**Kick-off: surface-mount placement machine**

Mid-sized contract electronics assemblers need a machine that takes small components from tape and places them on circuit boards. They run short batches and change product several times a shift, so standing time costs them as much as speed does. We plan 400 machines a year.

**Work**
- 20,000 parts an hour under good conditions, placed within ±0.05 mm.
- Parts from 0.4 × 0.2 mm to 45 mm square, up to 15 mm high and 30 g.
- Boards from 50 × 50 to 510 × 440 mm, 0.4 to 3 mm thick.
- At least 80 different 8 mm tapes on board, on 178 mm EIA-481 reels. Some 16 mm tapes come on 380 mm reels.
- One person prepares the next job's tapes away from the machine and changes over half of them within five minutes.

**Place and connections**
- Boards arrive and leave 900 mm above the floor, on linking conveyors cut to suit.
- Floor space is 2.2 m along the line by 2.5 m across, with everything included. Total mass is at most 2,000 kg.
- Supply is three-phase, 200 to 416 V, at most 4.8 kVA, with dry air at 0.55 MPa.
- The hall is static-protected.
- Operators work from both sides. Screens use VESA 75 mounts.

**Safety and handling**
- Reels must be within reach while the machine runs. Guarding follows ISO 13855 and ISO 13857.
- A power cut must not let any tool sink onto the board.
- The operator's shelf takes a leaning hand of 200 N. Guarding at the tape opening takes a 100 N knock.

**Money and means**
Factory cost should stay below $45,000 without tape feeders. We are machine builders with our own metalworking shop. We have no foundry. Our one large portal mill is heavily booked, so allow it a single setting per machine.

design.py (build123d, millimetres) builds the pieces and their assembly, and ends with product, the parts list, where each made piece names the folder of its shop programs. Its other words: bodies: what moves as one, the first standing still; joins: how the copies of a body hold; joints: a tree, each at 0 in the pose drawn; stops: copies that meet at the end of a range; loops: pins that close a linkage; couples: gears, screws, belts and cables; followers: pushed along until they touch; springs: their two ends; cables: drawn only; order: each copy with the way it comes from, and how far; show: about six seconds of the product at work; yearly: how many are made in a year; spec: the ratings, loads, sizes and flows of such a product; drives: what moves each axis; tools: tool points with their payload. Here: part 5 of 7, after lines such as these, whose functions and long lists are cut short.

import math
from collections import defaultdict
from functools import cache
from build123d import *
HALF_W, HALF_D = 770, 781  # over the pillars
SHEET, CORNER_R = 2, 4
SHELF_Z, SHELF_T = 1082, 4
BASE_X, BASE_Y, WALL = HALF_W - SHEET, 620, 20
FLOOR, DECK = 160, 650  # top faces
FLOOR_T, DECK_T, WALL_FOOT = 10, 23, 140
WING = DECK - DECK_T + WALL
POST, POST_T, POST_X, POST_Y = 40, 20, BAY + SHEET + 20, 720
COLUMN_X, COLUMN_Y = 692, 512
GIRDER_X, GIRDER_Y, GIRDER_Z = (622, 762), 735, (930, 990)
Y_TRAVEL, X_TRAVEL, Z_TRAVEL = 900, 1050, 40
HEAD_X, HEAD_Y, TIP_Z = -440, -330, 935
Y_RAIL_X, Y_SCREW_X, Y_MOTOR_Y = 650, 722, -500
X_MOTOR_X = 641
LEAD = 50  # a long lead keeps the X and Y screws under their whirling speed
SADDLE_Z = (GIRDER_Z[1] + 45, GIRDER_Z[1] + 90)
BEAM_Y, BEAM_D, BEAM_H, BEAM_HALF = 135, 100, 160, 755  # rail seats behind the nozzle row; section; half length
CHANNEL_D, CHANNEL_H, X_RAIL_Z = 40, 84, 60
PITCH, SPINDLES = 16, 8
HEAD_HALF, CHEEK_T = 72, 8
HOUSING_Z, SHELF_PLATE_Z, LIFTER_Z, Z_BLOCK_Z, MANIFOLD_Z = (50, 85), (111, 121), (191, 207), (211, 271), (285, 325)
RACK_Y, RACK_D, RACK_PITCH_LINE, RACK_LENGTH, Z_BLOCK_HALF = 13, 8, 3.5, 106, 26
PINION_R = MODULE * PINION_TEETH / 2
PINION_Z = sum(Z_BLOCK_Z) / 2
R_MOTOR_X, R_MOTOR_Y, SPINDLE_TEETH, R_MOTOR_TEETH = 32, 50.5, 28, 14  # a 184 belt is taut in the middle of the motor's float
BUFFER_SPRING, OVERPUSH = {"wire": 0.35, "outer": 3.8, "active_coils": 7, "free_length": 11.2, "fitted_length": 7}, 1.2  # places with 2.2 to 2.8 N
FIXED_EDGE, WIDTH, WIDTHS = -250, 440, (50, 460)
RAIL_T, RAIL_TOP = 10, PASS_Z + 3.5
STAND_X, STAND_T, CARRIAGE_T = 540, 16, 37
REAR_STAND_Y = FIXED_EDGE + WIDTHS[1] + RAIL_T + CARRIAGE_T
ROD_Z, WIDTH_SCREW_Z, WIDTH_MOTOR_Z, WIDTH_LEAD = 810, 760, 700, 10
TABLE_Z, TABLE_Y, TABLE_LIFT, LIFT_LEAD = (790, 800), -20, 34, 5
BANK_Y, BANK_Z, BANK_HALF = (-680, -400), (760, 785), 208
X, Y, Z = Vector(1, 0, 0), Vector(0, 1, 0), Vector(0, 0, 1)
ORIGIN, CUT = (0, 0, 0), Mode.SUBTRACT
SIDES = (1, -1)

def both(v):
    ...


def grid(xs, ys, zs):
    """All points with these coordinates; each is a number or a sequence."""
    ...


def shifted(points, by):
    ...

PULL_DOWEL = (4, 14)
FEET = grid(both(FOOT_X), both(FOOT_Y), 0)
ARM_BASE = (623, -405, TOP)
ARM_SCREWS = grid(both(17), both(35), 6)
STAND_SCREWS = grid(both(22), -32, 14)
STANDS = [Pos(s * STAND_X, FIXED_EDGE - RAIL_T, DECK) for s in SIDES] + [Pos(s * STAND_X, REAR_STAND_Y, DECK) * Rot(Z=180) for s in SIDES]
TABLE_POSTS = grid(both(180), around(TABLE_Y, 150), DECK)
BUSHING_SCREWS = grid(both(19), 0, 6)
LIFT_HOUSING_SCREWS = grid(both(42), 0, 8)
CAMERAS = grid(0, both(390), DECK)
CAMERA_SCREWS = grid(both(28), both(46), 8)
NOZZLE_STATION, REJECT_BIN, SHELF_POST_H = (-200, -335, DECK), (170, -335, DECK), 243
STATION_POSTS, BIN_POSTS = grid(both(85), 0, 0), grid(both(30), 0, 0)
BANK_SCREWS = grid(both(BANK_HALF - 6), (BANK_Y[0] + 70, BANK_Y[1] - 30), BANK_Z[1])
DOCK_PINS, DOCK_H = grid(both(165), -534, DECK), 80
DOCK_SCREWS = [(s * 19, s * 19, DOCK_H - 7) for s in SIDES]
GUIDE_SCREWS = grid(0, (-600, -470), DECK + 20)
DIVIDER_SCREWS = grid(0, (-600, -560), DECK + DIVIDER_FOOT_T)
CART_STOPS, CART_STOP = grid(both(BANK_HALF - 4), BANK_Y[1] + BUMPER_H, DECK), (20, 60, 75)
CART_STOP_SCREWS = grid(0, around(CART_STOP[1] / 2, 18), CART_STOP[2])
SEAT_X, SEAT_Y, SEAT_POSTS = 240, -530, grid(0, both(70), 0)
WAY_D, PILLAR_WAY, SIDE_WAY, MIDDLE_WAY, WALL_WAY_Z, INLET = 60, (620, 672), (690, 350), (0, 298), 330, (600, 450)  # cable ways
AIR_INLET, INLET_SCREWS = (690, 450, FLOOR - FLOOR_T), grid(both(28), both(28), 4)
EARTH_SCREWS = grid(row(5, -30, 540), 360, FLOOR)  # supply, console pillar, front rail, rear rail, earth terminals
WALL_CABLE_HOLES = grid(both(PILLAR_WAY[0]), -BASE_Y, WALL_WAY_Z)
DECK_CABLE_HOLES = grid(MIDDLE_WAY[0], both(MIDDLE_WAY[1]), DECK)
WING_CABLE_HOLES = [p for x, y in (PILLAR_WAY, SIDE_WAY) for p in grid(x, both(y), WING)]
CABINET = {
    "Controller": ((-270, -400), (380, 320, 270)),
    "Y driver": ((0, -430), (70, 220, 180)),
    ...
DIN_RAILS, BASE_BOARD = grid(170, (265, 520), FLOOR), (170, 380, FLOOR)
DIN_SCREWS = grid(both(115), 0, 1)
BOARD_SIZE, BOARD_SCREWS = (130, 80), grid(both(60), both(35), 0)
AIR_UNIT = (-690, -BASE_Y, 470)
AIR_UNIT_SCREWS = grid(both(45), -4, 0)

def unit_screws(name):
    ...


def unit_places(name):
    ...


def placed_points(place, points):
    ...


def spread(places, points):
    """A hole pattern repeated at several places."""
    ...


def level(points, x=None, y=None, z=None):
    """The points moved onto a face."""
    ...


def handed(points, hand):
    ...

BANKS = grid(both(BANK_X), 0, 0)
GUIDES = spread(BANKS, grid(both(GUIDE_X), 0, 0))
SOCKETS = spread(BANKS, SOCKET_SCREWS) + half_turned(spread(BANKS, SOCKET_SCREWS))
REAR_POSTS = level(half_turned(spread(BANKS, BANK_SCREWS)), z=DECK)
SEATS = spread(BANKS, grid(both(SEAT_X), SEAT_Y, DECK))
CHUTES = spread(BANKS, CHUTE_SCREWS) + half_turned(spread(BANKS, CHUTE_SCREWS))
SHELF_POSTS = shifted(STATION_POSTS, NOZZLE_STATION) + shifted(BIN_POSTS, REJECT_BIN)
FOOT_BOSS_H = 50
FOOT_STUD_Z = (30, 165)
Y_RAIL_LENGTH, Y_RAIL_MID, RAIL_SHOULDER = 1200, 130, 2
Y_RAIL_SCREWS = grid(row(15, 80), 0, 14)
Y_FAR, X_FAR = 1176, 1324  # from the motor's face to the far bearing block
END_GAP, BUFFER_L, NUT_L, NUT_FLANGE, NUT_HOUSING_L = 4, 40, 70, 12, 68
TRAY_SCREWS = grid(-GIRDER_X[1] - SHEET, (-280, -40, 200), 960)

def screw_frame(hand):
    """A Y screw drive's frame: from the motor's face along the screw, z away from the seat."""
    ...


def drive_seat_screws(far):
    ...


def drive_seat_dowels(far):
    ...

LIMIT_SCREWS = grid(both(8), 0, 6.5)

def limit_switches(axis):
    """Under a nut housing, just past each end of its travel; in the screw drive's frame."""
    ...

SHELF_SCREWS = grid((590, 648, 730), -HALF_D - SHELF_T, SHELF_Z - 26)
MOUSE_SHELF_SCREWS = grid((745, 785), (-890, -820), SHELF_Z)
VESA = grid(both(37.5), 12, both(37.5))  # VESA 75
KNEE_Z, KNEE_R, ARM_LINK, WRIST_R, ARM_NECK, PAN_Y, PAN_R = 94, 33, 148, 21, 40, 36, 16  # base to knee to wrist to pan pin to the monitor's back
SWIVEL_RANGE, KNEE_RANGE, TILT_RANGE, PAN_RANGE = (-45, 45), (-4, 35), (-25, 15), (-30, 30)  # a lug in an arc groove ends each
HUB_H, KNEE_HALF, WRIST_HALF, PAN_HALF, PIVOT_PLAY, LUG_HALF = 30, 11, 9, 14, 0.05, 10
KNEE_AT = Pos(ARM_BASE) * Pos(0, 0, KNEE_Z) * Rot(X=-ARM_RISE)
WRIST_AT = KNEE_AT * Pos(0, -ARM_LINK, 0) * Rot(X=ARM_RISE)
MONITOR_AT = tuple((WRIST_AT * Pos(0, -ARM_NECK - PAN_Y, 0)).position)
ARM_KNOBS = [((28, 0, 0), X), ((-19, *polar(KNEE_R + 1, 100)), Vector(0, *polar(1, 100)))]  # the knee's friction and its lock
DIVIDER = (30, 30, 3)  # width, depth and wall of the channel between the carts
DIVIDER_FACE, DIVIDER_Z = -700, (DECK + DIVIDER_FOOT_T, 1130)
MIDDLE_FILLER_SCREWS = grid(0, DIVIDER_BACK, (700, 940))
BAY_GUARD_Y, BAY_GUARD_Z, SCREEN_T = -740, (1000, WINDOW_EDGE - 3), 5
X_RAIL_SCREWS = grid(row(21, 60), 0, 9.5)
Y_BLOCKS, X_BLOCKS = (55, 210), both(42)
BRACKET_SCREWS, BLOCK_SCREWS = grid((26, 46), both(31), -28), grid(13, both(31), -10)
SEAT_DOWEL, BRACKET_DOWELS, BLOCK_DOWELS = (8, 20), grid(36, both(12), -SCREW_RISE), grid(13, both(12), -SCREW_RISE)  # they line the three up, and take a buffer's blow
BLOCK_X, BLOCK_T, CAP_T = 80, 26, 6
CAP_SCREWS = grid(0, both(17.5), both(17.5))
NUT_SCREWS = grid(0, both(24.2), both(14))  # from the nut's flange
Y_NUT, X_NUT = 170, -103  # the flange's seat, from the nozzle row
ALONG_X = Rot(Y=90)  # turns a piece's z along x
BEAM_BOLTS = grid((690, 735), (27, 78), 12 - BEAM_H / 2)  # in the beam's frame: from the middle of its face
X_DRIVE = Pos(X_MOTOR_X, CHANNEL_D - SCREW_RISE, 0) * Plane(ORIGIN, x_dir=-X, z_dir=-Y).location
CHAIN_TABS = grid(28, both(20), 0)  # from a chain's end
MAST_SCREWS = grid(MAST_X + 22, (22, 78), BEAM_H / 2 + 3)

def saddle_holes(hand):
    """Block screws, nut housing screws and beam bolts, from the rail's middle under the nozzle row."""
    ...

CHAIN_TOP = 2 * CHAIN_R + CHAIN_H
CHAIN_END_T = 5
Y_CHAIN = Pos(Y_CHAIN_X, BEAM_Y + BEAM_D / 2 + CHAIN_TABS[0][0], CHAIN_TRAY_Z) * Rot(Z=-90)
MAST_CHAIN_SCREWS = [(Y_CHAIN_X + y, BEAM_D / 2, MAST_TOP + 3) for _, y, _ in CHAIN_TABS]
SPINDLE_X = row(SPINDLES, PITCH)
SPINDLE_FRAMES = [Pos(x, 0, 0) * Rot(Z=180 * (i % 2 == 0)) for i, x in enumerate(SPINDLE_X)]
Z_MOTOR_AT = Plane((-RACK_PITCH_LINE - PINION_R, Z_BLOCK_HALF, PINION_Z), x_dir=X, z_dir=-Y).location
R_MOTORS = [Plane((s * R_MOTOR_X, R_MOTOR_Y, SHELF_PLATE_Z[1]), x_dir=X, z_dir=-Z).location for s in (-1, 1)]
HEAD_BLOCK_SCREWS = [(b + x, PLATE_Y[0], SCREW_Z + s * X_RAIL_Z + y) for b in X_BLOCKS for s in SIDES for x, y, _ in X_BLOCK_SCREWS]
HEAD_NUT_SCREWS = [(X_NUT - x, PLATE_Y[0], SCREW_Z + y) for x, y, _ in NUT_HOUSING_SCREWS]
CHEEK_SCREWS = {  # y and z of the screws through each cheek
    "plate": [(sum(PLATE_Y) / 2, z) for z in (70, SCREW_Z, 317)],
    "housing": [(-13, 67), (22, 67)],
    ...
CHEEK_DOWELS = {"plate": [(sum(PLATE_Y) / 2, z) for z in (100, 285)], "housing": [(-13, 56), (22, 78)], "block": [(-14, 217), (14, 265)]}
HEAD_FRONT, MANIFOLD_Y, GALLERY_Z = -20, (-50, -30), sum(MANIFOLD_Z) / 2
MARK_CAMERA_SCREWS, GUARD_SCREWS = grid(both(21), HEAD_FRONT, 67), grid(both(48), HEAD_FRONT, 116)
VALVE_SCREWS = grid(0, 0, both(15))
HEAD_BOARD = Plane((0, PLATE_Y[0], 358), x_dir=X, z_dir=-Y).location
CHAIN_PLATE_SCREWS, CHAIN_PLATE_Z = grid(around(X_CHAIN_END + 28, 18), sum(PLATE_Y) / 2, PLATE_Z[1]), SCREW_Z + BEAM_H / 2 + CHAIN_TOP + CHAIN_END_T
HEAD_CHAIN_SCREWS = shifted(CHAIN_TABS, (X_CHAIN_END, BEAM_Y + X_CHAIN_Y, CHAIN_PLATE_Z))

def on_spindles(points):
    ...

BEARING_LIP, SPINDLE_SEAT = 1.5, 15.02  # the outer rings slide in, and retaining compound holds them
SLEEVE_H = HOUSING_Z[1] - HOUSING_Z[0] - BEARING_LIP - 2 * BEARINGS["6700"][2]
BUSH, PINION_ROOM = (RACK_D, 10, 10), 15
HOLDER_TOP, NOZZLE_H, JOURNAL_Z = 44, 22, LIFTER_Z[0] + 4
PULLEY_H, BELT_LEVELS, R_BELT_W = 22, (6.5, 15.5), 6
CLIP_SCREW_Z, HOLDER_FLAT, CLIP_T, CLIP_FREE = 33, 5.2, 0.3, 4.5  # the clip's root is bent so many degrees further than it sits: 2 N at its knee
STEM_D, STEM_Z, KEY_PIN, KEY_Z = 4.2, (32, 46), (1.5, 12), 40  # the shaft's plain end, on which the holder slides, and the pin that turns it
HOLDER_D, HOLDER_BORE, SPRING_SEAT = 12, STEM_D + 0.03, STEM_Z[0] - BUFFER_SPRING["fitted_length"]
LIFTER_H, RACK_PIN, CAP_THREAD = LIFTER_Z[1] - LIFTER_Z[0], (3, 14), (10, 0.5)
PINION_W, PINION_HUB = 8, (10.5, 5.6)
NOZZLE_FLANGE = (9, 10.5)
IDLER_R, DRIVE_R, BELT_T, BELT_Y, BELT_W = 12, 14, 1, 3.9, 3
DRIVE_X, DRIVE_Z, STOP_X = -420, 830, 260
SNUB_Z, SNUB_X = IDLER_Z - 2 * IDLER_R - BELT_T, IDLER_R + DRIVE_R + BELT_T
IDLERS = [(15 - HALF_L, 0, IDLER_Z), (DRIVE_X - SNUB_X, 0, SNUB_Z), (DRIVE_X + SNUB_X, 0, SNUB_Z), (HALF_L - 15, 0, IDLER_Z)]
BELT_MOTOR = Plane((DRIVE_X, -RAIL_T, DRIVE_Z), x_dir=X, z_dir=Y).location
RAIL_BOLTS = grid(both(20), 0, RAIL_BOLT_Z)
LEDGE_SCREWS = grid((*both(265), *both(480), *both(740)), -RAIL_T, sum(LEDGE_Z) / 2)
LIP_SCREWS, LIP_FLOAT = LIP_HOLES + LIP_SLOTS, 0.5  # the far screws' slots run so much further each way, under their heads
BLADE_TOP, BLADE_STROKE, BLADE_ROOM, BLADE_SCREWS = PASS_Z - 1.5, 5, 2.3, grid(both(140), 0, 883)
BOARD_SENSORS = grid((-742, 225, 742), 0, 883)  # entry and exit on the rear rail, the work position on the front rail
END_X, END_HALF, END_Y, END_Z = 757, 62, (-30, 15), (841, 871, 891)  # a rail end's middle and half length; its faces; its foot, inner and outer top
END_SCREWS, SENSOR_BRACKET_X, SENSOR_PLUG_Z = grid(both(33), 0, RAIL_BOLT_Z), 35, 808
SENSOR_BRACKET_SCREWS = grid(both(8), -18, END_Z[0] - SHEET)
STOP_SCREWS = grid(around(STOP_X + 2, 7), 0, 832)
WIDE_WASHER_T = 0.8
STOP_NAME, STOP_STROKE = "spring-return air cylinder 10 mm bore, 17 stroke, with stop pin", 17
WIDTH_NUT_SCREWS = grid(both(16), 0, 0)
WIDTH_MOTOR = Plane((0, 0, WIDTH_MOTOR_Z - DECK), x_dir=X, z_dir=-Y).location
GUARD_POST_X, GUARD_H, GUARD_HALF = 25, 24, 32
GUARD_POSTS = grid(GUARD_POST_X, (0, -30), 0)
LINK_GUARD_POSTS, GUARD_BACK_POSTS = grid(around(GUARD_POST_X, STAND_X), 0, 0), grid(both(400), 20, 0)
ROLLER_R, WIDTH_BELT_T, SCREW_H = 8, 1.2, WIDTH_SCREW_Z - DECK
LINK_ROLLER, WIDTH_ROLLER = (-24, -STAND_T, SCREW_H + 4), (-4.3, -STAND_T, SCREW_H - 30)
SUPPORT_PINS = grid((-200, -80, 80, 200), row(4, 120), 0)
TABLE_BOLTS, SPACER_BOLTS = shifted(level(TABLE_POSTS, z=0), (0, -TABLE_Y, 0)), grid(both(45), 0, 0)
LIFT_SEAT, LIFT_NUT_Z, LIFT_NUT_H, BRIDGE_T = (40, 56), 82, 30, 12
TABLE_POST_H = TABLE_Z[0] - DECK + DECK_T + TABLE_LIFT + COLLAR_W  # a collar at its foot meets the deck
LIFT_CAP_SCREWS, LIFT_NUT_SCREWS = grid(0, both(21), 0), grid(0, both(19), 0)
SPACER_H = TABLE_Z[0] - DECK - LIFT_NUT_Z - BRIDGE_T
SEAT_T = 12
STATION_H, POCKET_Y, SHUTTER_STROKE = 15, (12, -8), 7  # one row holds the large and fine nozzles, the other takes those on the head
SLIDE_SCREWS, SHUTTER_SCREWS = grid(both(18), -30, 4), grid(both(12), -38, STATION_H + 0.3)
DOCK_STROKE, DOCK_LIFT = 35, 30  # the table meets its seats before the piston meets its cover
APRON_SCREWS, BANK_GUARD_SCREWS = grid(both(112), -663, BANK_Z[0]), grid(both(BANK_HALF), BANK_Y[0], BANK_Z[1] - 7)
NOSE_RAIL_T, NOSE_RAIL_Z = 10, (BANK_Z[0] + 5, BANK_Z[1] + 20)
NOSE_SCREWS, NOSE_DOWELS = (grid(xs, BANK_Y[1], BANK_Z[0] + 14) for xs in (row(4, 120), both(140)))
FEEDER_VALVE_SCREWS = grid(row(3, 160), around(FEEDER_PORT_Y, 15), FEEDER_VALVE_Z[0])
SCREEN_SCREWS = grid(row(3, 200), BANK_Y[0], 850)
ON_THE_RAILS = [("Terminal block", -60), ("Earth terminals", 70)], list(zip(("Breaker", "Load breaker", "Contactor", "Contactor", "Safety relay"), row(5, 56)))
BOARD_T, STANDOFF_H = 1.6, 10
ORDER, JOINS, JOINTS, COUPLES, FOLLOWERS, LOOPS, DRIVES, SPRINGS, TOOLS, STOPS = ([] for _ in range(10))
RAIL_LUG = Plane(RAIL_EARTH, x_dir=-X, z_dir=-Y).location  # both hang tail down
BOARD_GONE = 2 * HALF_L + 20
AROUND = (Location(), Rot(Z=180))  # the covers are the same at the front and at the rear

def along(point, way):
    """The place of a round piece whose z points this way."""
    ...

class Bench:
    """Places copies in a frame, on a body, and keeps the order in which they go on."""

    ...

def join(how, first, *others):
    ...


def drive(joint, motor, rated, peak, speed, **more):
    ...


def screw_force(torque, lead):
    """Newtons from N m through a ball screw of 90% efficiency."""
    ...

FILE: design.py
def couple(follows, driver, between, **how):
    COUPLES.append({"follows": follows, "drive": driver, "between": list(between), **how})


def build_base(base):
    floor = base.put("Floor")
    bosses = base.each("Foot boss", level(FEET, z=FLOOR - FLOOR_T - FOOT_BOSS_H), -Z)
    crosses = [base.at(side).put("Cross wall", way=-Y) for side in AROUND]
    sides = [base.at(side).put("Side wall", way=X) for side in AROUND]
    deck = base.put("Deck")
    wings = [base.at(side).put("Deck wing") for side in AROUND]
    columns = [base.at(side).each("Column", grid(COLUMN_X, both(COLUMN_Y), WING)) for side in AROUND]
    girders = [base.put("Right girder"), base.put("Left girder")]
    posts = [base.at(side).each("Cover post", grid(POST_X, both(POST_Y), 0)) for side in AROUND]
    join("weld", floor, *bosses, *crosses, *sides)  # MIG fillets throughout; the frame is stress relieved at 600 C, then deck and girders are milled in one setting
    join("weld", deck, *crosses, *wings)
    for side, wing, girder_copy, pair, uprights in zip(sides, wings, girders, columns, posts):
        join("weld", wing, side, *crosses, *pair, *uprights)
        join("weld", side, *crosses)
        join("weld", girder_copy, *pair)
    for at in FEET:
        foot = base.aside(Pos(at))
        pad, stud = foot.put("Foot pad"), foot.put("Foot stud", (0, 0, FOOT_STUD_Z[0]), travel=40)
        join("rests", stud, pad)
        foot.nuts(24, [(0, 0, FLOOR - FLOOR_T - FOOT_BOSS_H - 21.5)], Z, 100)
        base.fit(foot, "foot", -Z, 80)


def fit_board(bench, name, **how):
    bench.each("Stand-off", BOARD_SCREWS, travel=12, **how)
    bench.put(name, (0, 0, STANDOFF_H), travel=30, **how)
    bench.screw(3, 6, level(BOARD_SCREWS, z=STANDOFF_H + BOARD_T), Z, **how)


def build_electrics(base):
    """The units inside go in through the windows of the cross walls."""
    for at, modules in zip(DIN_RAILS, ON_THE_RAILS):
        rail, out = base.at(Pos(at)), [Z * 60, Y * (BASE_Y + 200 - at[1])]
        din = rail.put("DIN rail", path=out)
        rail.screw(5, 10, DIN_SCREWS, Z, button=True, path=out)
        for name, x in modules:
            join("snap", rail.put(name, (x, 0, 0), path=out), din)
    fit_board(base.at(Pos(BASE_BOARD)), "Base board", path=[Z * 150, Y * 450])
    for name in CABINET:
        for at in unit_places(name):
            base.put(name, at, path=[Z * 60, Y * math.copysign(500, at[1])])
            base.screw(5, 12, shifted(unit_screws(name), at), Z, path=[Z * 300, Y * math.copysign(550, at[1])])
    outward = [Z * 150, -X * 200, Z * 150, Y * 400]
    base.put("Mains inlet", (*INLET, FLOOR), path=outward)
    base.screw(5, 12, shifted(INLET_SCREWS, (*INLET, FLOOR)), Z, path=outward)
    for at in EARTH_SCREWS:
        base.earth(Pos(at), path=outward).screw(5, 10, [ORIGIN], Z, path=outward)
    base.put("Air union", along(AIR_INLET, -Z), -Z, 40)
    join("snap", "Deck-1", *base.each("Deck bush", DECK_CABLE_HOLES, travel=50))
    for n, side in enumerate(map(base.at, AROUND), 1):
        join("snap", f"Cross wall-{n}", *side.each("Wall bush", [along(p, -Y) for p in WALL_CABLE_HOLES], -Y, 50))
        join("snap", f"Deck wing-{n}", *side.each("Wall bush", WING_CABLE_HOLES, path=[Z * 50, X * 200]))
    base.put("Air unit", AIR_UNIT, -Y, 200)
    base.screw(5, 12, shifted(AIR_UNIT_SCREWS, AIR_UNIT), -Y)


def build_push_up(base):
    deck = base.at(Pos(0, TABLE_Y, DECK))
    unit, table = deck.aside(), deck.at(body="push-up")
    unit.put("Lift housing")
    inner, _ = unit.bearing("7001", (0, 0, LIFT_SEAT[0]), "lift screw", Z)
    unit.put("Lift cap", (0, 0, LIFT_SEAT[1]), travel=30)
    unit.screw(4, 12, level(LIFT_CAP_SCREWS, z=LIFT_SEAT[1] + 4), Z)
    spindle = deck.aside(body="push-up")
    screw, nut_copy = spindle.step([spindle.copy("Lift screw", body="lift screw"), spindle.copy("Lift nut", (0, 0, LIFT_NUT_Z))])
    spindle.put("Lift bridge", (0, 0, LIFT_NUT_Z), travel=80)
    spindle.screw(5, 20, level(LIFT_NUT_SCREWS, z=LIFT_NUT_Z - 10), -Z)
    unit.fit(spindle, "lift screw", travel=60)
    unit.put("Lift lock nut", (0, 0, LIFT_SEAT[0] - 8), -Z, 50, "lift screw")
    deck.fit(unit, "lift unit")
    deck.screw(6, 20, LIFT_HOUSING_SCREWS, Z)
    motor = deck.motor("Lift motor", Pos(0, 0, -DECK_T), "lift screw", 16, coupling=("Lift coupling", (0, 0, DECK_T - 8)), path=[-Z * 200, -Y * 800])
    join("clamp", motor[2], screw, motor[1])
    base.each("Flange bushing", TABLE_POSTS)
    base.screw(4, 16, spread(TABLE_POSTS, BUSHING_SCREWS), Z)
    top = table.at(Pos(0, 0, TABLE_Z[0] - DECK))
    for post, at in zip(top.each("Table post", TABLE_BOLTS, travel=220), level(TABLE_BOLTS, z=-TABLE_POST_H)):
        collar = top.put("Stop collar", at, path=[-Z * 150, Y * math.copysign(700, at[1])])
        join("clamp", collar, post)
    STOPS.append({"joint": "push-up", "at": TABLE_LIFT, "between": [collar, "Deck-1"]})
    top.each("Lift spacer", level(SPACER_BOLTS, z=-SPACER_H))
    top.put("Push-up plate")
    thick = TABLE_Z[1] - TABLE_Z[0]
    top.screw(8, 25, level(TABLE_BOLTS, z=thick), Z)
    top.screw(6, 70, level(SPACER_BOLTS, z=thick), Z)
    deck.joint("push-up", "slide", (0, 0, LIFT_NUT_Z), Z, range=[0, TABLE_LIFT])
    deck.joint("lift screw", "hinge", (0, 0, sum(LIFT_SEAT) / 2), Z)
    couple("lift screw", "push-up", (screw, nut_copy), ratio=-360 / LIFT_LEAD, unit=True)
    drive("push-up", motor, screw_force(0.64, LIFT_LEAD), screw_force(1.9, LIFT_LEAD), 50, brake=True)


def build_rail(rail, side):
    """One conveyor rail with its clamp blade, belt and motor."""
    name, clamp = f"{side} belt", f"{side} clamp"
    rail.put("Conveyor rail")
    bushes = rail.each("Slide bush", [along(p, Y) for p in BLADE_SCREWS + level(LEDGE_SCREWS, y=0)], Y, 10)
    blade = rail.put("Clamp blade", way=Y, travel=20, body=clamp)
    rail.each("Wide washer", [along(p, Y) for p in level(BLADE_SCREWS, y=BLADE_ROOM)], Y, 10)
    rail.screw(3, 12, level(BLADE_SCREWS, y=BLADE_ROOM + WIDE_WASHER_T), Y)
    rail.joint(clamp, "slide", (0, BLADE_ROOM / 2, BLADE_SCREWS[0][2]), Z, range=[0, BLADE_STROKE])
    STOPS.extend({"joint": clamp, "at": end, "between": [blade, bushes[0]]} for end in (0, BLADE_STROKE))
    FOLLOWERS.append({"joint": clamp, "between": [blade, "Push-up plate-1"], "toward": -1})
    rail.put("Belt ledge", way=Y, travel=30)
    rail.screw(3, 16, LEDGE_SCREWS, -Y)
    rail.earth(RAIL_LUG).screw(5, 10, [ORIGIN], Z)
    rail.put("Board lip", travel=30)
    rail.screw(3, 8, shifted(LIP_SCREWS, (0, 0, SHEET)), Z, button=True)
    motor = rail.motor("Conveyor motor", BELT_MOTOR, name, 14, ("Drive pulley", Pos(0, 0, RAIL_T + 0.5)))
    idlers = [rail.step([rail.copy("Idler stud", along(p, Y)), rail.copy("Idler", along(p, Y), f"{name} idler {i}")], Y, 20)[1] for i, p in enumerate(IDLERS, 1)]
    band = rail.put("Conveyor belt", Plane((0, BELT_Y, 0), x_dir=X, z_dir=-Y).location, in_place="wound")
    rail.joint(name, "hinge", (DRIVE_X, BELT_Y, DRIVE_Z), Y)
    drive(name, motor, 0.32, 0.95, 1840)
    for i, (p, idler) in enumerate(zip(IDLERS, idlers), 1):
        rail.joint(f"{name} idler {i}", "hinge", Vector(p) + Y * BELT_Y, Y)
        couple(f"{name} idler {i}", name, (idler, motor[2]), belt=band, **({"crossed": True} if p[2] == SNUB_Z else {}))


def build_conveyor(base):
    front_y, carriage_y, screws = FIXED_EDGE - RAIL_T, FIXED_EDGE + WIDTH + RAIL_T, []
    for s, front, rear in zip(SIDES, STANDS[:2], STANDS[2:]):
        shaft, side = "right width screw" if s > 0 else "left width screw", base.aside()
        stands, races = [side.aside(at) for at in (front, rear)], []
        for stand in stands:
            upright = stand.put("Rail stand")
            races.append(stand.bearing("608", along((0, 0, SCREW_H), -Y), shaft, Y)[0])
        carriage = side.aside(Pos(s * STAND_X, carriage_y, 0) * Rot(Z=180), "rear rail")
        slider = carriage.put("Rail carriage")
        join("glue", slider, carriage.put("Ball bushing", along((0, 0, ROD_Z), -Y), Y, 50))
        screw, nut_copy = carriage.step([side.copy("Width screw", along((s * STAND_X, front_y, WIDTH_SCREW_Z), Y), shaft), carriage.copy("Width nut", (0, 0, WIDTH_SCREW_Z))], Y, 150)
        carriage.screw(4, 16, shifted(WIDTH_NUT_SCREWS, (0, 8, WIDTH_SCREW_Z)), Y)
        side.fit(carriage, "carriage")
        rod = side.put("Guide rod", along((s * STAND_X, front_y - 9.9, ROD_Z), Y), Y, 560)
        collar = side.put("Stop collar", along((s * STAND_X, FIXED_EDGE + WIDTHS[0] + RAIL_T, ROD_Z), -Y), -Y, 100)
        join("clamp", collar, rod)
        side.fit(stands[0], "stand", -Y, 60)
        side.fit(stands[1], "stand", Y, 60)
        pulleys = [side.wheel("Width pulley", along((s * STAND_X, front_y - STAND_T - 1, WIDTH_SCREW_Z), -Y), 4, shaft, -Y)]
        if s > 0:
            pulleys.append(side.wheel("Width pulley", along((STAND_X, REAR_STAND_Y + STAND_T + 1, WIDTH_SCREW_Z), Y), 4, shaft, Y))
            motor = side.at(rear).motor("Conveyor motor", WIDTH_MOTOR, "width motor", 14, ("Width pulley", Pos(0, 0, STAND_T + 13) * Rot(X=180)))
        join("press", screw, *races)  # k5 journals, drawn at their nominal size
        base.fit(side, "width drive", travel=400)
        base.screw(8, 30, placed_points(front, STAND_SCREWS) + placed_points(rear, STAND_SCREWS), Z)
        base.joint(shaft, "hinge", (s * STAND_X, 0, WIDTH_SCREW_Z), Y)
        screws.append((screw, nut_copy, pulleys))
    loops = []
    for name, stand, at in (("Link belt", base.at(STANDS[0]), LINK_ROLLER), ("Width belt", base.at(STANDS[2]), WIDTH_ROLLER)):
        body = f"{name.lower()} roller"
        _, roller = stand.step([stand.copy("Roller stud", along(at, -Y)), stand.copy("Tension roller", along(at, -Y), body)], -Y, 40)
        stand.nuts(5, level([at], y=0), Y)
        stand.joint(body, "hinge", Vector(at) - Y * 7, Y)
        loops.append(stand.put(name, Plane((0, -STAND_T - 7, 0), x_dir=X, z_dir=-Y).location, in_place="wound"))
        couple(body, "right width screw", (roller, screws[0][2][len(loops) - 1]), belt=loops[-1], crossed=True)
    link, short = loops
    outside = Plane((0, -STAND_T, SCREW_H), x_dir=X, z_dir=-Y).location
    for name, stand, posts in (("Link belt guard", Pos(0, front_y, DECK), LINK_GUARD_POSTS), ("Width belt guard", STANDS[2], GUARD_POSTS)):
        guard = base.at(stand * outside)
        guard.each("Guard spacer", posts, travel=30)
        guard.put(name, travel=40)
        guard.screw(6, 35, level(posts, z=GUARD_H), Z)
    guard = base.at(Pos(0, front_y, DECK) * outside)
    guard.screw(6, 35, level(GUARD_BACK_POSTS, z=GUARD_H), Z)
    guard.each("Guard spacer", GUARD_BACK_POSTS, -Z, 40)
    guard.put("Link guard back", way=-Z, travel=15)
    guard.nuts(6, level(GUARD_BACK_POSTS, z=-SHEET), -Z)
    base.joint("width", "slide", (0, carriage_y, ROD_Z), Y, "rear rail", range=[w - WIDTH for w in WIDTHS], after={"board": BOARD_GONE})
    STOPS.extend({"joint": "width", "at": w - WIDTH, "between": [slider, end]} for w, end in zip(WIDTHS, (collar, upright)))
    base.joint("width motor", "hinge", (STAND_X, REAR_STAND_Y, WIDTH_MOTOR_Z), Y)
    couple("right width screw", "width", screws[0][:2], ratio=-360 / WIDTH_LEAD, unit=True)
    couple("left width screw", "right width screw", (screws[1][2][0], screws[0][2][0]), belt=link)
    couple("width motor", "right width screw", (motor[2], screws[0][2][1]), belt=short)
    drive("width", motor, screw_force(0.32, WIDTH_LEAD), screw_force(0.95, WIDTH_LEAD), 50)

    bolts = spread(grid(both(STAND_X), 0, 0), RAIL_BOLTS)
    front, rear = base.aside(Pos(0, FIXED_EDGE, 0)), base.aside(Pos(0, FIXED_EDGE + WIDTH, 0) * Rot(Z=180), "rear rail")
    build_rail(front, "front")
    stop = front.step([front.copy("Stop cylinder"), front.copy("Stop pin", body="board stop")], Y, 40)
    front.screw(4, 30, level(STOP_SCREWS, y=22), Y)
    front.joint("board stop", "slide", (STOP_X, 12, 860), Z, range=[0, STOP_STROKE])
    drive("board stop", stop, 38, 38, 300)  # at 0.55 MPa, less spring and seals, as for all cylinders
    build_rail(rear, "rear")
    for rail, sensors in ((front, BOARD_SENSORS[1:2]), (rear, BOARD_SENSORS[::2])):
        rail.each("Board sensor", sensors, Y, 30)
        rail.screw(3, 20, level(sensors, y=14), Y)
        bench = Bench(rail.frame, rail.body)
        bench.fit(rail, "conveyor rail", path=[Y * 110, Z * 20, X * 1700])
        bench.screw(5, 20, bolts, Y, path=[Y * 30, Z * 300])
        for s in SIDES:
            end = bench.aside(Pos(s * END_X, 0, 0))
            end.put("Rail end")
            if rail is rear:
                under = end.at(Pos(-s * SENSOR_BRACKET_X, 0, 0))
                bracket = under.put("Sensor bracket", way=-Z, travel=30)
                under.screw(4, 10, SENSOR_BRACKET_SCREWS, -Z, button=True)
                join("snap", under.put("Sensor plug", along((0, 0, SENSOR_PLUG_Z), Y), Y, 40), bracket)
            bench.fit(end, "rail end", path=[-Z * 30, X * s * 200])
            bench.screw(5, 25, shifted(END_SCREWS, X * s * END_X), Y, path=[Y * 50, X * s * 200])
    for pin in base.each("Support pin", shifted(SUPPORT_PINS, (0, TABLE_Y, TABLE_Z[1])), body="push-up"):
        join("rests", pin, "Push-up plate-1")

def fit_feeder_plate(bank, **how):
    """A feeder plate with its nose rail and the valves that step its feeders."""
    table = bank.aside()
    plate = table.put("Feeder plate")
    table.dowels(PULL_DOWEL, shifted(NOSE_DOWELS, Y * PULL_DOWEL[1] / 2), Y, plate)
    table.put("Nose rail", way=Y, travel=20)
    table.screw(5, 16, shifted(NOSE_SCREWS, Y * (NOSE_RAIL_T - 5)), Y)
    table.put("Feeder valves", way=-Z, travel=30)
    table.screw(4, 40, FEEDER_VALVE_SCREWS, -Z)
    bank.fit(table, "feeder plate", travel=150, **how)
    return plate


def build_stations(base):
    base.each("Tape chute", [side * Pos(bank) for side in AROUND for bank in BANKS], travel=300)
    base.screw(4, 10, CHUTES, Z, button=True)
    base.each("Station post", SHELF_POSTS, travel=40)
    station = base.at(Pos(NOZZLE_STATION) * Pos(0, 0, SHELF_POST_H))
    pockets = station.put("Nozzle station")
    station.screw(6, 20, level(STATION_POSTS, z=STATION_H - 7), Z)
    parked = [Pos(p) * Rot(Z=90) for p in grid(SPINDLE_X, POCKET_Y[0], STATION_H - 2 - NOZZLE_FLANGE[0])]
    for spare in station.each("Large nozzle", parked[:4], travel=40) + station.each("Fine nozzle", parked[4:], travel=40):
        join("rests", spare, pockets)
    slide = station.step([station.copy("Shutter slide"), station.copy("Shutter table", body="shutter")], -Y, 30)
    station.screw(3, 22, level(SLIDE_SCREWS, y=-46), -Y)
    shutter = station.at(body="shutter")
    shutter.put("Shutter", travel=40)
    shutter.screw(3, 6, shifted(SHUTTER_SCREWS, (0, 0, SHEET)), Z, button=True)
    station.joint("shutter", "slide", (0, -38, 9), X, range=[0, SHUTTER_STROKE])
    drive("shutter", slide, 12, 12, 200)
    waste = base.at(Pos(REJECT_BIN) * Pos(0, 0, SHELF_POST_H))
    waste.put("Reject bin")
    waste.screw(6, 12, level(BIN_POSTS, z=SHEET), Z, button=True)
    base.each("Part camera", CAMERAS, travel=300)
    base.screw(6, 20, spread(CAMERAS, CAMERA_SCREWS), Z)
    base.each("Bank post", REAR_POSTS, travel=40)
    for side in AROUND:
        for bank in BANKS:
            base.at(side * Pos(bank)).put("Bank socket")
    base.screw(6, 20, SOCKETS, Z)
    for bank in BANKS:
        rear = base.at(AROUND[1] * Pos(bank))
        fit_feeder_plate(rear, path=[Z * 0.3, -Y * 30, Z * 200])
        rear.screw(6, 35, BANK_SCREWS, Z)
        guard = rear.aside()
        guard.put("Bank guard")
        guard.put("Bank screen", way=-Y, travel=20)
        guard.screw(4, 12, shifted(SCREEN_SCREWS, -Y * (SHEET + SCREEN_T)), -Y, black=True)
        guard.nuts(4, SCREEN_SCREWS, Y)
        rear.fit(guard, "bank guard", -Y, 150)
        rear.screw(4, 8, shifted(BANK_GUARD_SCREWS, -Y * SHEET), -Y, black=True)
    base.each("Cart guide", GUIDES)
    base.screw(8, 35, spread(GUIDES, GUIDE_SCREWS), Z)
    base.each("Cart stop", spread(BANKS, CART_STOPS), travel=100)
    base.screw(8, 90, spread(spread(BANKS, CART_STOPS), CART_STOP_SCREWS), Z)
    base.each("Seat post", spread(SEATS, SEAT_POSTS), travel=40)
    base.each("Bank seat", [Pos(at) * side for at, side in zip(level(SEATS, z=BANK_Z[1]), 2 * AROUND[::-1])], travel=40)
    base.screw(6, 25, level(spread(SEATS, SEAT_POSTS), z=BANK_Z[1] + SEAT_T), Z)
    for i, at in enumerate(spread(BANKS, DOCK_PINS), 1):
        dock = base.at(Pos(at))
        cylinder = dock.step([dock.copy("Dock cylinder"), dock.copy("Dock pin", body=f"dock {i}")])
        dock.screw(6, 90, DOCK_SCREWS, Z)
        dock.joint(f"dock {i}", "slide", (0, 0, 60), Z, range=[-DOCK_LIFT, 0])
        drive(f"dock {i}", cylinder, 650, 650, 100)
    divider = base.aside()
    join("weld", divider.put("Divider foot"), divider.put("Bay divider", Pos(0, DIVIDER_FACE + DIVIDER[1], 0) * Rot(Z=180)))
    divider.put("Middle bay filler", way=Y, travel=150)
    divider.screw(4, 12, shifted(MIDDLE_FILLER_SCREWS, -Y * DIVIDER[2]), -Y, black=True)
    divider.nuts(4, shifted(MIDDLE_FILLER_SCREWS, Y * SHEET), Y)
    base.fit(divider, "divider", -Y, 350)
    base.screw(6, 25, DIVIDER_SCREWS, Z)


def build_guide(seat, axis, screws, size, length, blocks, body):
    seat.put(f"{axis} rail", travel=60)
    seat.screw(size, length, screws, Z)
    for x in sorted(blocks, reverse=True):
        seat.put(f"{axis} block", (x, 0, 0), -X, 700 + x, body)


def build_screw_drive(seat, bed, axis, far, flange, shaft, carried):
    """Ball screw, bearings, coupling and motor, dowelled to their seat on the copy `bed`; the nut's flange stands at x = flange."""
    unit, nut_at = seat.aside(), Pos(flange, 0, 0)
    screw, nut_copy = unit.step([unit.copy(f"{axis} screw", body=shaft), unit.copy(f"{axis} nut", nut_at, carried)])
    unit.put("Nut housing", nut_at, -X, flange, carried)
    unit.at(nut_at, carried).screw(6, 25, level(NUT_SCREWS, x=NUT_FLANGE), X)
    for number, place, seated in (("7003", Pos(BLOCK_X, 0, 0), 0), ("6003", Pos(far + BLOCK_T, 0, 0) * Rot(Z=180), 7)):
        housing, end = unit.aside(place), unit.at(place)
        join("glue", housing.put("Bearing block"), housing.put("Buffer", along((BLOCK_T, 0, 0), X), X, 20))
        end.fit(housing, "bearing block", -X, 80)
        inner, outer = end.bearing(number, along((seated, 0, 0), X), shaft, -X, 70)
        if seated:
            join("press", inner, screw)  # its outer ring floats
        else:
            end.put("Bearing cap", way=-X, travel=50)
            end.screw(4, 14, level(CAP_SCREWS, x=-CAP_T), -X)
            end.put("Lock nut", along((-12, 0, 0), X), -X, 40, shaft)
    seat.dowels(SEAT_DOWEL, shifted(drive_seat_dowels(far), Z * SEAT_DOWEL[1] / 2), Z, bed)
    seat.put("Motor bracket", travel=120)
    seat.screw(8, 30, BRACKET_SCREWS, Z)
    coupling = unit.put("Coupling", along((16, 0, 0), X), -X, 30, shaft)
    seat.fit(unit, "screw drive", travel=200)
    seat.screw(8, 45, drive_seat_screws(far)[len(BRACKET_SCREWS):], Z, path=[Z * 120])
    motor = seat.motor(f"{axis} motor", ALONG_X, shaft, 20)
    join("clamp", coupling, screw, motor[1])
    seat.joint(shaft, "hinge", (BLOCK_X + 10, 0, 0), X)
    couple(shaft, axis.lower(), (screw, nut_copy), ratio=(-360 if axis == "Y" else 360) / LEAD, unit=True)
    return motor


def fit_limits(seat, axis):
    seat.each("Limit switch", limit_switches(axis), travel=90)
    seat.screw(3, 12, spread(limit_switches(axis), LIMIT_SCREWS), Z, path=[Z * 90])


def build_gantry(base):
    for hand, side in zip(SIDES, ("Right", "Left")):
        seat = base.at(Pos(hand * Y_RAIL_X, Y_RAIL_MID, GIRDER_Z[1]) * Rot(Z=90))
        build_guide(seat, "Y", Y_RAIL_SCREWS, 8, 30, [HEAD_Y + y - Y_RAIL_MID for y in Y_BLOCKS], "beam")
        motor = build_screw_drive(base.at(screw_frame(hand)), f"{side} girder-1", "Y", Y_FAR, HEAD_Y + Y_NUT - Y_MOTOR_Y, f"{side.lower()} y screw", "beam")
        if hand > 0:
            fit_limits(base.at(screw_frame(hand)), "Y")
        top = base.at(Pos(hand * Y_RAIL_X, HEAD_Y, SADDLE_Z[0]), "beam")
        top.put(f"{side} saddle")
        blocks, housing, _ = saddle_holes(hand)
        top.screw(8, 25, shifted(blocks, (0, 0, -30)), Z)
        top.screw(8, 20, shifted(housing, (0, 0, -12)), Z)
    base.joint("y", "slide", (0, HEAD_Y + BEAM_Y, SADDLE_Z[0]), Y, "beam", range=[end - HEAD_Y for end in both(Y_TRAVEL / 2)])
    # Two motors run in step, one under each end of the beam; the drive names the left one and gives the force of both
    drive("y", motor, 2 * screw_force(3.2, LEAD), 2 * screw_force(9.5, LEAD), 1500)

    beam, railed = base.at(BEAM_FRAME, "beam"), base.aside(BEAM_FRAME, "beam")
    railed.put("Beam")
    for s in SIDES:
        seat = railed.at(Plane((0, 0, s * X_RAIL_Z), x_dir=X, z_dir=-Y).location)
        build_guide(seat, "X", X_RAIL_SCREWS, 5, 20, [HEAD_X + x for x in X_BLOCKS], "head")
    beam.fit(railed, "beam", travel=400)
    beam.screw(8, 30, BEAM_BOLTS + handed(BEAM_BOLTS, -1), Z, path=[Z * 300])
    motor = build_screw_drive(beam.at(X_DRIVE), "Beam-1", "X", X_FAR, X_MOTOR_X - HEAD_X - X_NUT, "x screw", "head")
    fit_limits(beam.at(X_DRIVE), "X")
    beam.joint("x", "slide", (HEAD_X, 0, 0), X, "head", range=[end - HEAD_X for end in both(X_TRAVEL / 2)])
    drive("x", motor, screw_force(2.4, LEAD), screw_force(7.2, LEAD), 1500)

    tray = base.aside()
    tray.clinch(tray.put("Chain tray"), placed_points(Y_CHAIN, level(CHAIN_TABS, z=-SHEET)), -Z)
    base.fit(tray, "chain tray", -X, 150)
    base.screw(5, 10, TRAY_SCREWS, -X, button=True)
    for chain, name, moved, body in ((base.at(Y_CHAIN), "Y chain", -HEAD_Y, "beam"), (base.at(X_CHAIN, "beam"), "X chain", HEAD_X, "head")):
        chain.step([chain.copy(name), chain.copy("Chain end", (moved, 0, CHAIN_TOP + CHAIN_END_T), body)])
        chain.screw(4, 8 if name == "Y chain" else 12, level(CHAIN_TABS, z=3), Z, button=True, path=[Z * 40, Y * 150, Z * 200])
    beam.put("Chain mast")
    beam.screw(4, 12, MAST_SCREWS, Z)
    beam.screw(4, 8, MAST_CHAIN_SCREWS, Z, button=True)


def fit_spindle_bearings(head, i):
    seat, turning = head.at(Pos(SPINDLE_X[i], 0, 0)), f"r{i + 1}"
    _, lower = seat.bearing("6700", (0, 0, HOUSING_Z[0] + BEARING_LIP), turning, Z)
    seat.put("Bearing sleeve", (0, 0, HOUSING_Z[1] - 4 - SLEEVE_H), travel=40)
    seat.put("Inner sleeve", (0, 0, HOUSING_Z[1] - 4 - SLEEVE_H), travel=40, body=turning)
    join("glue", "Spindle housing-1", lower, seat.bearing("6700", (0, 0, HOUSING_Z[1] - 4), turning, Z)[1])


def build_spindle_nut(head, i):
    """Spline nut and pulley of spindle i."""
    seat, turning = head.at(Pos(SPINDLE_X[i], 0, 0)), f"r{i + 1}"
    sleeve = seat.put("Spline nut", way=-Z, travel=65, body=turning)
    low = Pos(0, 0, HOUSING_Z[1])
    pulley = seat.put("Spindle pulley", low * Pos(0, 0, PULLEY_H) * Rot(X=180) if i % 2 else low, travel=30, body=turning)
    join("press", sleeve, pulley)
    seat.joint(turning, "hinge", (0, 0, sum(HOUSING_Z) / 2), Z, **({"range": [-180, 180]} if i % 4 == 0 else {}))
    return pulley


def build_spindle(head, i):
    """Spring, shaft, lifter, rack and sprung holder of spindle i."""
    n, seat = i + 1, head.at(SPINDLE_FRAMES[i])
    lifter, shaft = seat.aside(body=f"z{n}"), seat.aside(body=f"spindle {n}")
    body = lifter.put("Lifter", (0, 0, LIFTER_Z[0]))
    lifter.put("Spindle seal", (0, 0, JOURNAL_Z - 0.8), travel=20)
    lifter.bearing("684", (0, 0, JOURNAL_Z), shaft.body, Z, 20)
    rack = lifter.put("Rack", Pos(0, RACK_Y, LIFTER_Z[1]) * Rot(Z=180), travel=30)
    lifter.dowels(RACK_PIN, [(RACK_PIN[1] / 2, RACK_Y, sum(LIFTER_Z) / 2)], X, body)
    spline, sprung = shaft.put("Spline shaft"), shaft.at(body=f"holder {n}")
    buffer = shaft.put("Buffer spring", (0, 0, SPRING_SEAT), -Z, 15)
    holder = sprung.put("Nozzle holder", way=-Z, travel=25)
    (key,) = shaft.dowels(KEY_PIN, [(0, KEY_PIN[1] / 2, KEY_Z)], Y, spline)
    for side in map(sprung.at, AROUND):
        side.put("Nozzle clip", way=X, travel=10)
        side.screw(2, 3, [(HOLDER_FLAT + CLIP_T, 0, CLIP_SCREW_Z)], X)
    spring = seat.put("Return spring", (0, 0, SHELF_PLATE_Z[1]), travel=90)
    seat.fit(lifter, "lifter", travel=130)
    seat.fit(shaft, "spindle", -Z, 170)
    seat.at(body=shaft.body).nuts(3, [(0, 0, JOURNAL_Z + 8)], Z)
    seat.put("Air cap", (0, 0, JOURNAL_Z + 8), travel=20, body=lifter.body)
    seat.joint(f"z{n}", "slide", (0, RACK_Y, PINION_Z), Z, range=[-Z_TRAVEL, 0])
    seat.at(body=f"r{n}").joint(f"spline {n}", "slide", (0, 0, HOUSING_Z[1]), Z, shaft.body, range=[-Z_TRAVEL, 0])
    shaft.joint(sprung.body, "slide", (0, 0, KEY_Z - 4), Z, range=[0, OVERPUSH])
    STOPS.extend({"joint": sprung.body, "at": end, "between": [holder, key]} for end in (0, OVERPUSH))
    LOOPS.append({"between": [lifter.body, shaft.body], "at": seat.point((0, 0, JOURNAL_Z + 4)), "axis": [0, 0, 1]})
    SPRINGS.append({"copy": spring, "from": ["head", seat.point((0, 0, SHELF_PLATE_Z[1]))], "to": [lifter.body, seat.point((0, 0, LIFTER_Z[0]))]})
    SPRINGS.append({"copy": buffer, "from": [sprung.body, seat.point((0, 0, SPRING_SEAT))], "to": [shaft.body, seat.point((0, 0, STEM_Z[0]))]})
    return rack


def build_head(base):
    mounted, head = base.at(HEAD_FRAME, "head"), base.aside(HEAD_FRAME, "head")

    def cheek_screws(bench, keys, length=14):
        for n, s in enumerate(SIDES, 1):
            if keys[0] in CHEEK_DOWELS:
                bench.dowels(PULL_DOWEL, [(s * (HEAD_HALF + CHEEK_T), y, z) for y, z in CHEEK_DOWELS[keys[0]]], X * s, f"Cheek-{n}")
            bench.screw(4, length, [(s * (HEAD_HALF + CHEEK_T), y, z) for key in keys for y, z in CHEEK_SCREWS[key]], X * s, black=True)

    head.put("Spindle housing")
    for i in range(SPINDLES):
        fit_spindle_bearings(head, i)
    pulleys = {i: build_spindle_nut(head, i) for i in sorted(range(SPINDLES), key=lambda i: i % 2)}
    head.each("Cheek", [(HEAD_HALF, 0, 0), (-HEAD_HALF - CHEEK_T, 0, 0)], -Y, 200)
    head.put("Motor shelf", travel=250)
    cheek_screws(head, ("housing", "shelf"))
    for k, at in enumerate(R_MOTORS):
        rotor, first, x = f"r motor {k + 1}", 4 * k, at.position.X
        head.put("Motor nut plate", at * Pos(0, 0, SHELF_PLATE_Z[1] - SHELF_PLATE_Z[0]), Y, 90)
        motor = head.motor("R motor", at, rotor, 20, ("R pulley", Pos(0, 0, SHELF_PLATE_Z[1] - HOUSING_Z[1]) * Rot(X=180)))
        belts = [head.put("R belt", Pos(x, 0, HOUSING_Z[1] + z) * Rot(Y=turn), in_place="wound") for z, turn in zip(BELT_LEVELS, (0, 180))]
        head.joint(rotor, "hinge", at.position, Z)
        couple(rotor, f"r{first + 1}", (motor[2], pulleys[first]), belt=belts[0])
        for i in range(first + 1, first + 4):
            couple(f"r{i + 1}", rotor, (pulleys[i], motor[2]), belt=belts[i % 2])
        ratio = SPINDLE_TEETH / R_MOTOR_TEETH
        drive(f"r{first + 1}", motor, 0.16 * ratio, 0.48 * ratio, 1800)
    racks = [build_spindle(head, i) for i in range(SPINDLES)]
    guide = head.aside()
    body = guide.put("Z block")
    join("press", body, *guide.each("Rack bush", on_spindles([(0, RACK_Y, Z_BLOCK_Z[0])]), -Z, 15))
    join("press", body, *guide.each("Rack bush", on_spindles([(0, RACK_Y, Z_BLOCK_Z[1] - BUSH[2])]), Z, 15))
    head.fit(guide, "z block", travel=130)
    cheek_screws(head, ("block",))
    for n, (frame, rack) in enumerate(zip(SPINDLE_FRAMES, racks), 1):
        seat = head.at(frame)
        motor = seat.motor("Z motor", Z_MOTOR_AT, f"pinion {n}", 8, ("Pinion", Pos(0, 0, Z_BLOCK_HALF - RACK_Y - PINION_W / 2)))
        seat.at(Z_MOTOR_AT).joint(f"pinion {n}", "hinge", ORIGIN, Z)
        couple(f"pinion {n}", f"z{n}", (motor[2], rack), ratio=math.degrees(1 / PINION_R))
        drive(f"z{n}", motor, 0.9 * 95 / PINION_R, 0.9 * 290 / PINION_R, 800)
    head.put("Manifold", way=-Y, travel=40)
    cheek_screws(head, ("manifold",))
    head.put("Air fitting", along((HEAD_HALF + CHEEK_T, sum(MANIFOLD_Y) / 2, GALLERY_Z), X), X, 25)
    ports = grid(SPINDLE_X, MANIFOLD_Y[0], GALLERY_Z)
    head.each("Ejector", ports, -Y, 60)
    head.screw(3, 35, shifted(spread(ports, VALVE_SCREWS), (0, -28, 0)), -Y)
    head.put("Head guard", way=-Y, travel=80)
    head.screw(4, 8, shifted(GUARD_SCREWS, (0, -SHEET, 0)), -Y, button=True)
    head.put("Mark camera", way=-Y, travel=60)
    head.screw(4, 12, shifted(MARK_CAMERA_SCREWS, (0, -6, 0)), -Y)

    mounted.put("Head plate", way=-Y)
    mounted.screw(5, 16, shifted(HEAD_BLOCK_SCREWS, (0, 6, 0)), -Y)
    mounted.screw(8, 20, shifted(HEAD_NUT_SCREWS, (0, 8.5, 0)), -Y)
    mounted.put("Chain plate")
    mounted.screw(4, 10, shifted(CHAIN_PLATE_SCREWS, (0, 0, 3)), Z)
    mounted.screw(4, 8, shifted(HEAD_CHAIN_SCREWS, (0, 0, 3)), Z, button=True)
    fit_board(mounted.at(HEAD_BOARD), "Head board")
    mounted.fit(head, "head", -Y, 200)
    cheek_screws(mounted, ("plate",), length=16)
    for n, seat in enumerate(map(mounted.at, SPINDLE_FRAMES), 1):
        nozzle = seat.put("Nozzle", body=f"holder {n}", path=[-Z * 10, -Y * 250])
        join("snap", nozzle, f"Nozzle clip-{2 * n - 1}", f"Nozzle clip-{2 * n}")
        TOOLS.append({"on": nozzle, "at": seat.point(), "payload_kg": 0.03})


def fit_control(pillar_bench, name, at, under=None, cap=None):
    """A 22 mm control in a pillar's front, with its ring nut."""
    seat = pillar_bench.at(Plane(at, x_dir=X, z_dir=-Y).location)
    if under:
        seat.put(under, travel=20)
    seat.step([seat.copy(name, (0, 0, 1.5 * bool(under))), *([seat.copy(cap)] if cap else [])], Z, 50)
    seat.put("Button nut", (0, 0, -SHEET - 6), -Z, 40)
    return seat


def fit_shelves(console):
    shelf = console.aside()
    shelf.put("Keyboard shelf")
    shelf.put("Mouse shelf", way=-Z, travel=30)
    shelf.screw(4, 10, MOUSE_SHELF_SCREWS, Z, button=True)
    console.fit(shelf, "shelf", -Y, 100)
    console.screw(4, 12, SHELF_SCREWS, -Y, black=True)
    console.nuts(4, level(SHELF_SCREWS, y=SHEET - HALF_D), Y)


def build_station(side, n, name, mast):
    """Keyboard, mouse and monitor of one side; the cable mast is set to a height over the monitor's middle."""
    swivel, knee, tilt, pan = (side.at(body=f"{name} {axis}") for axis in ("swivel", "knee", "tilt", "pan"))
    links = [side.copy("Arm base", ARM_BASE), swivel.copy("Arm turret", ARM_BASE), knee.copy("Monitor arm", KNEE_AT), tilt.copy("Arm wrist", WRIST_AT), pan.copy("Arm head", MONITOR_AT)]
    knobs = [knee.copy("Arm knob", KNEE_AT * along(*seat)) for seat in ARM_KNOBS]
    side.step([*links, *knobs, pan.copy("Monitor plate", MONITOR_AT), pan.copy("Cable mast", Vector(MONITOR_AT) + Z * mast)])
    pivots = ((side, swivel, Vector(ARM_BASE) + Z * HUB_H, Z, SWIVEL_RANGE), (swivel, knee, KNEE_AT.position, -X, KNEE_RANGE),
              (knee, tilt, WRIST_AT.position, -X, TILT_RANGE), (tilt, pan, Vector(MONITOR_AT) + Y * PAN_Y, Z, PAN_RANGE))
    for k, (carrier, carried, at, axis, swing) in enumerate(pivots):
        carrier.joint(carried.body, "hinge", at, axis, range=list(swing), holds_by=links[k : k + 2])
        STOPS.extend({"joint": carried.body, "at": end, "between": links[k : k + 2]} for end in swing)
    side.screw(5, 14, shifted(ARM_SCREWS, ARM_BASE), Z, button=True)
    join("rests", side.put("Keyboard", (667, -856, SHELF_Z), travel=60), f"Keyboard shelf-{n}")
    join("rests", side.put("Mouse", Pos(900, -858, SHELF_Z - SHELF_T) * Rot(Z=-50), travel=60), f"Mouse shelf-{n}")
    pan.step([pan.copy(part, MONITOR_AT) for part in ("Monitor", "Screen", "Video plug")], -Y)
    pan.screw(4, 12, shifted(VESA, Vector(MONITOR_AT) + Y * 4), Y)
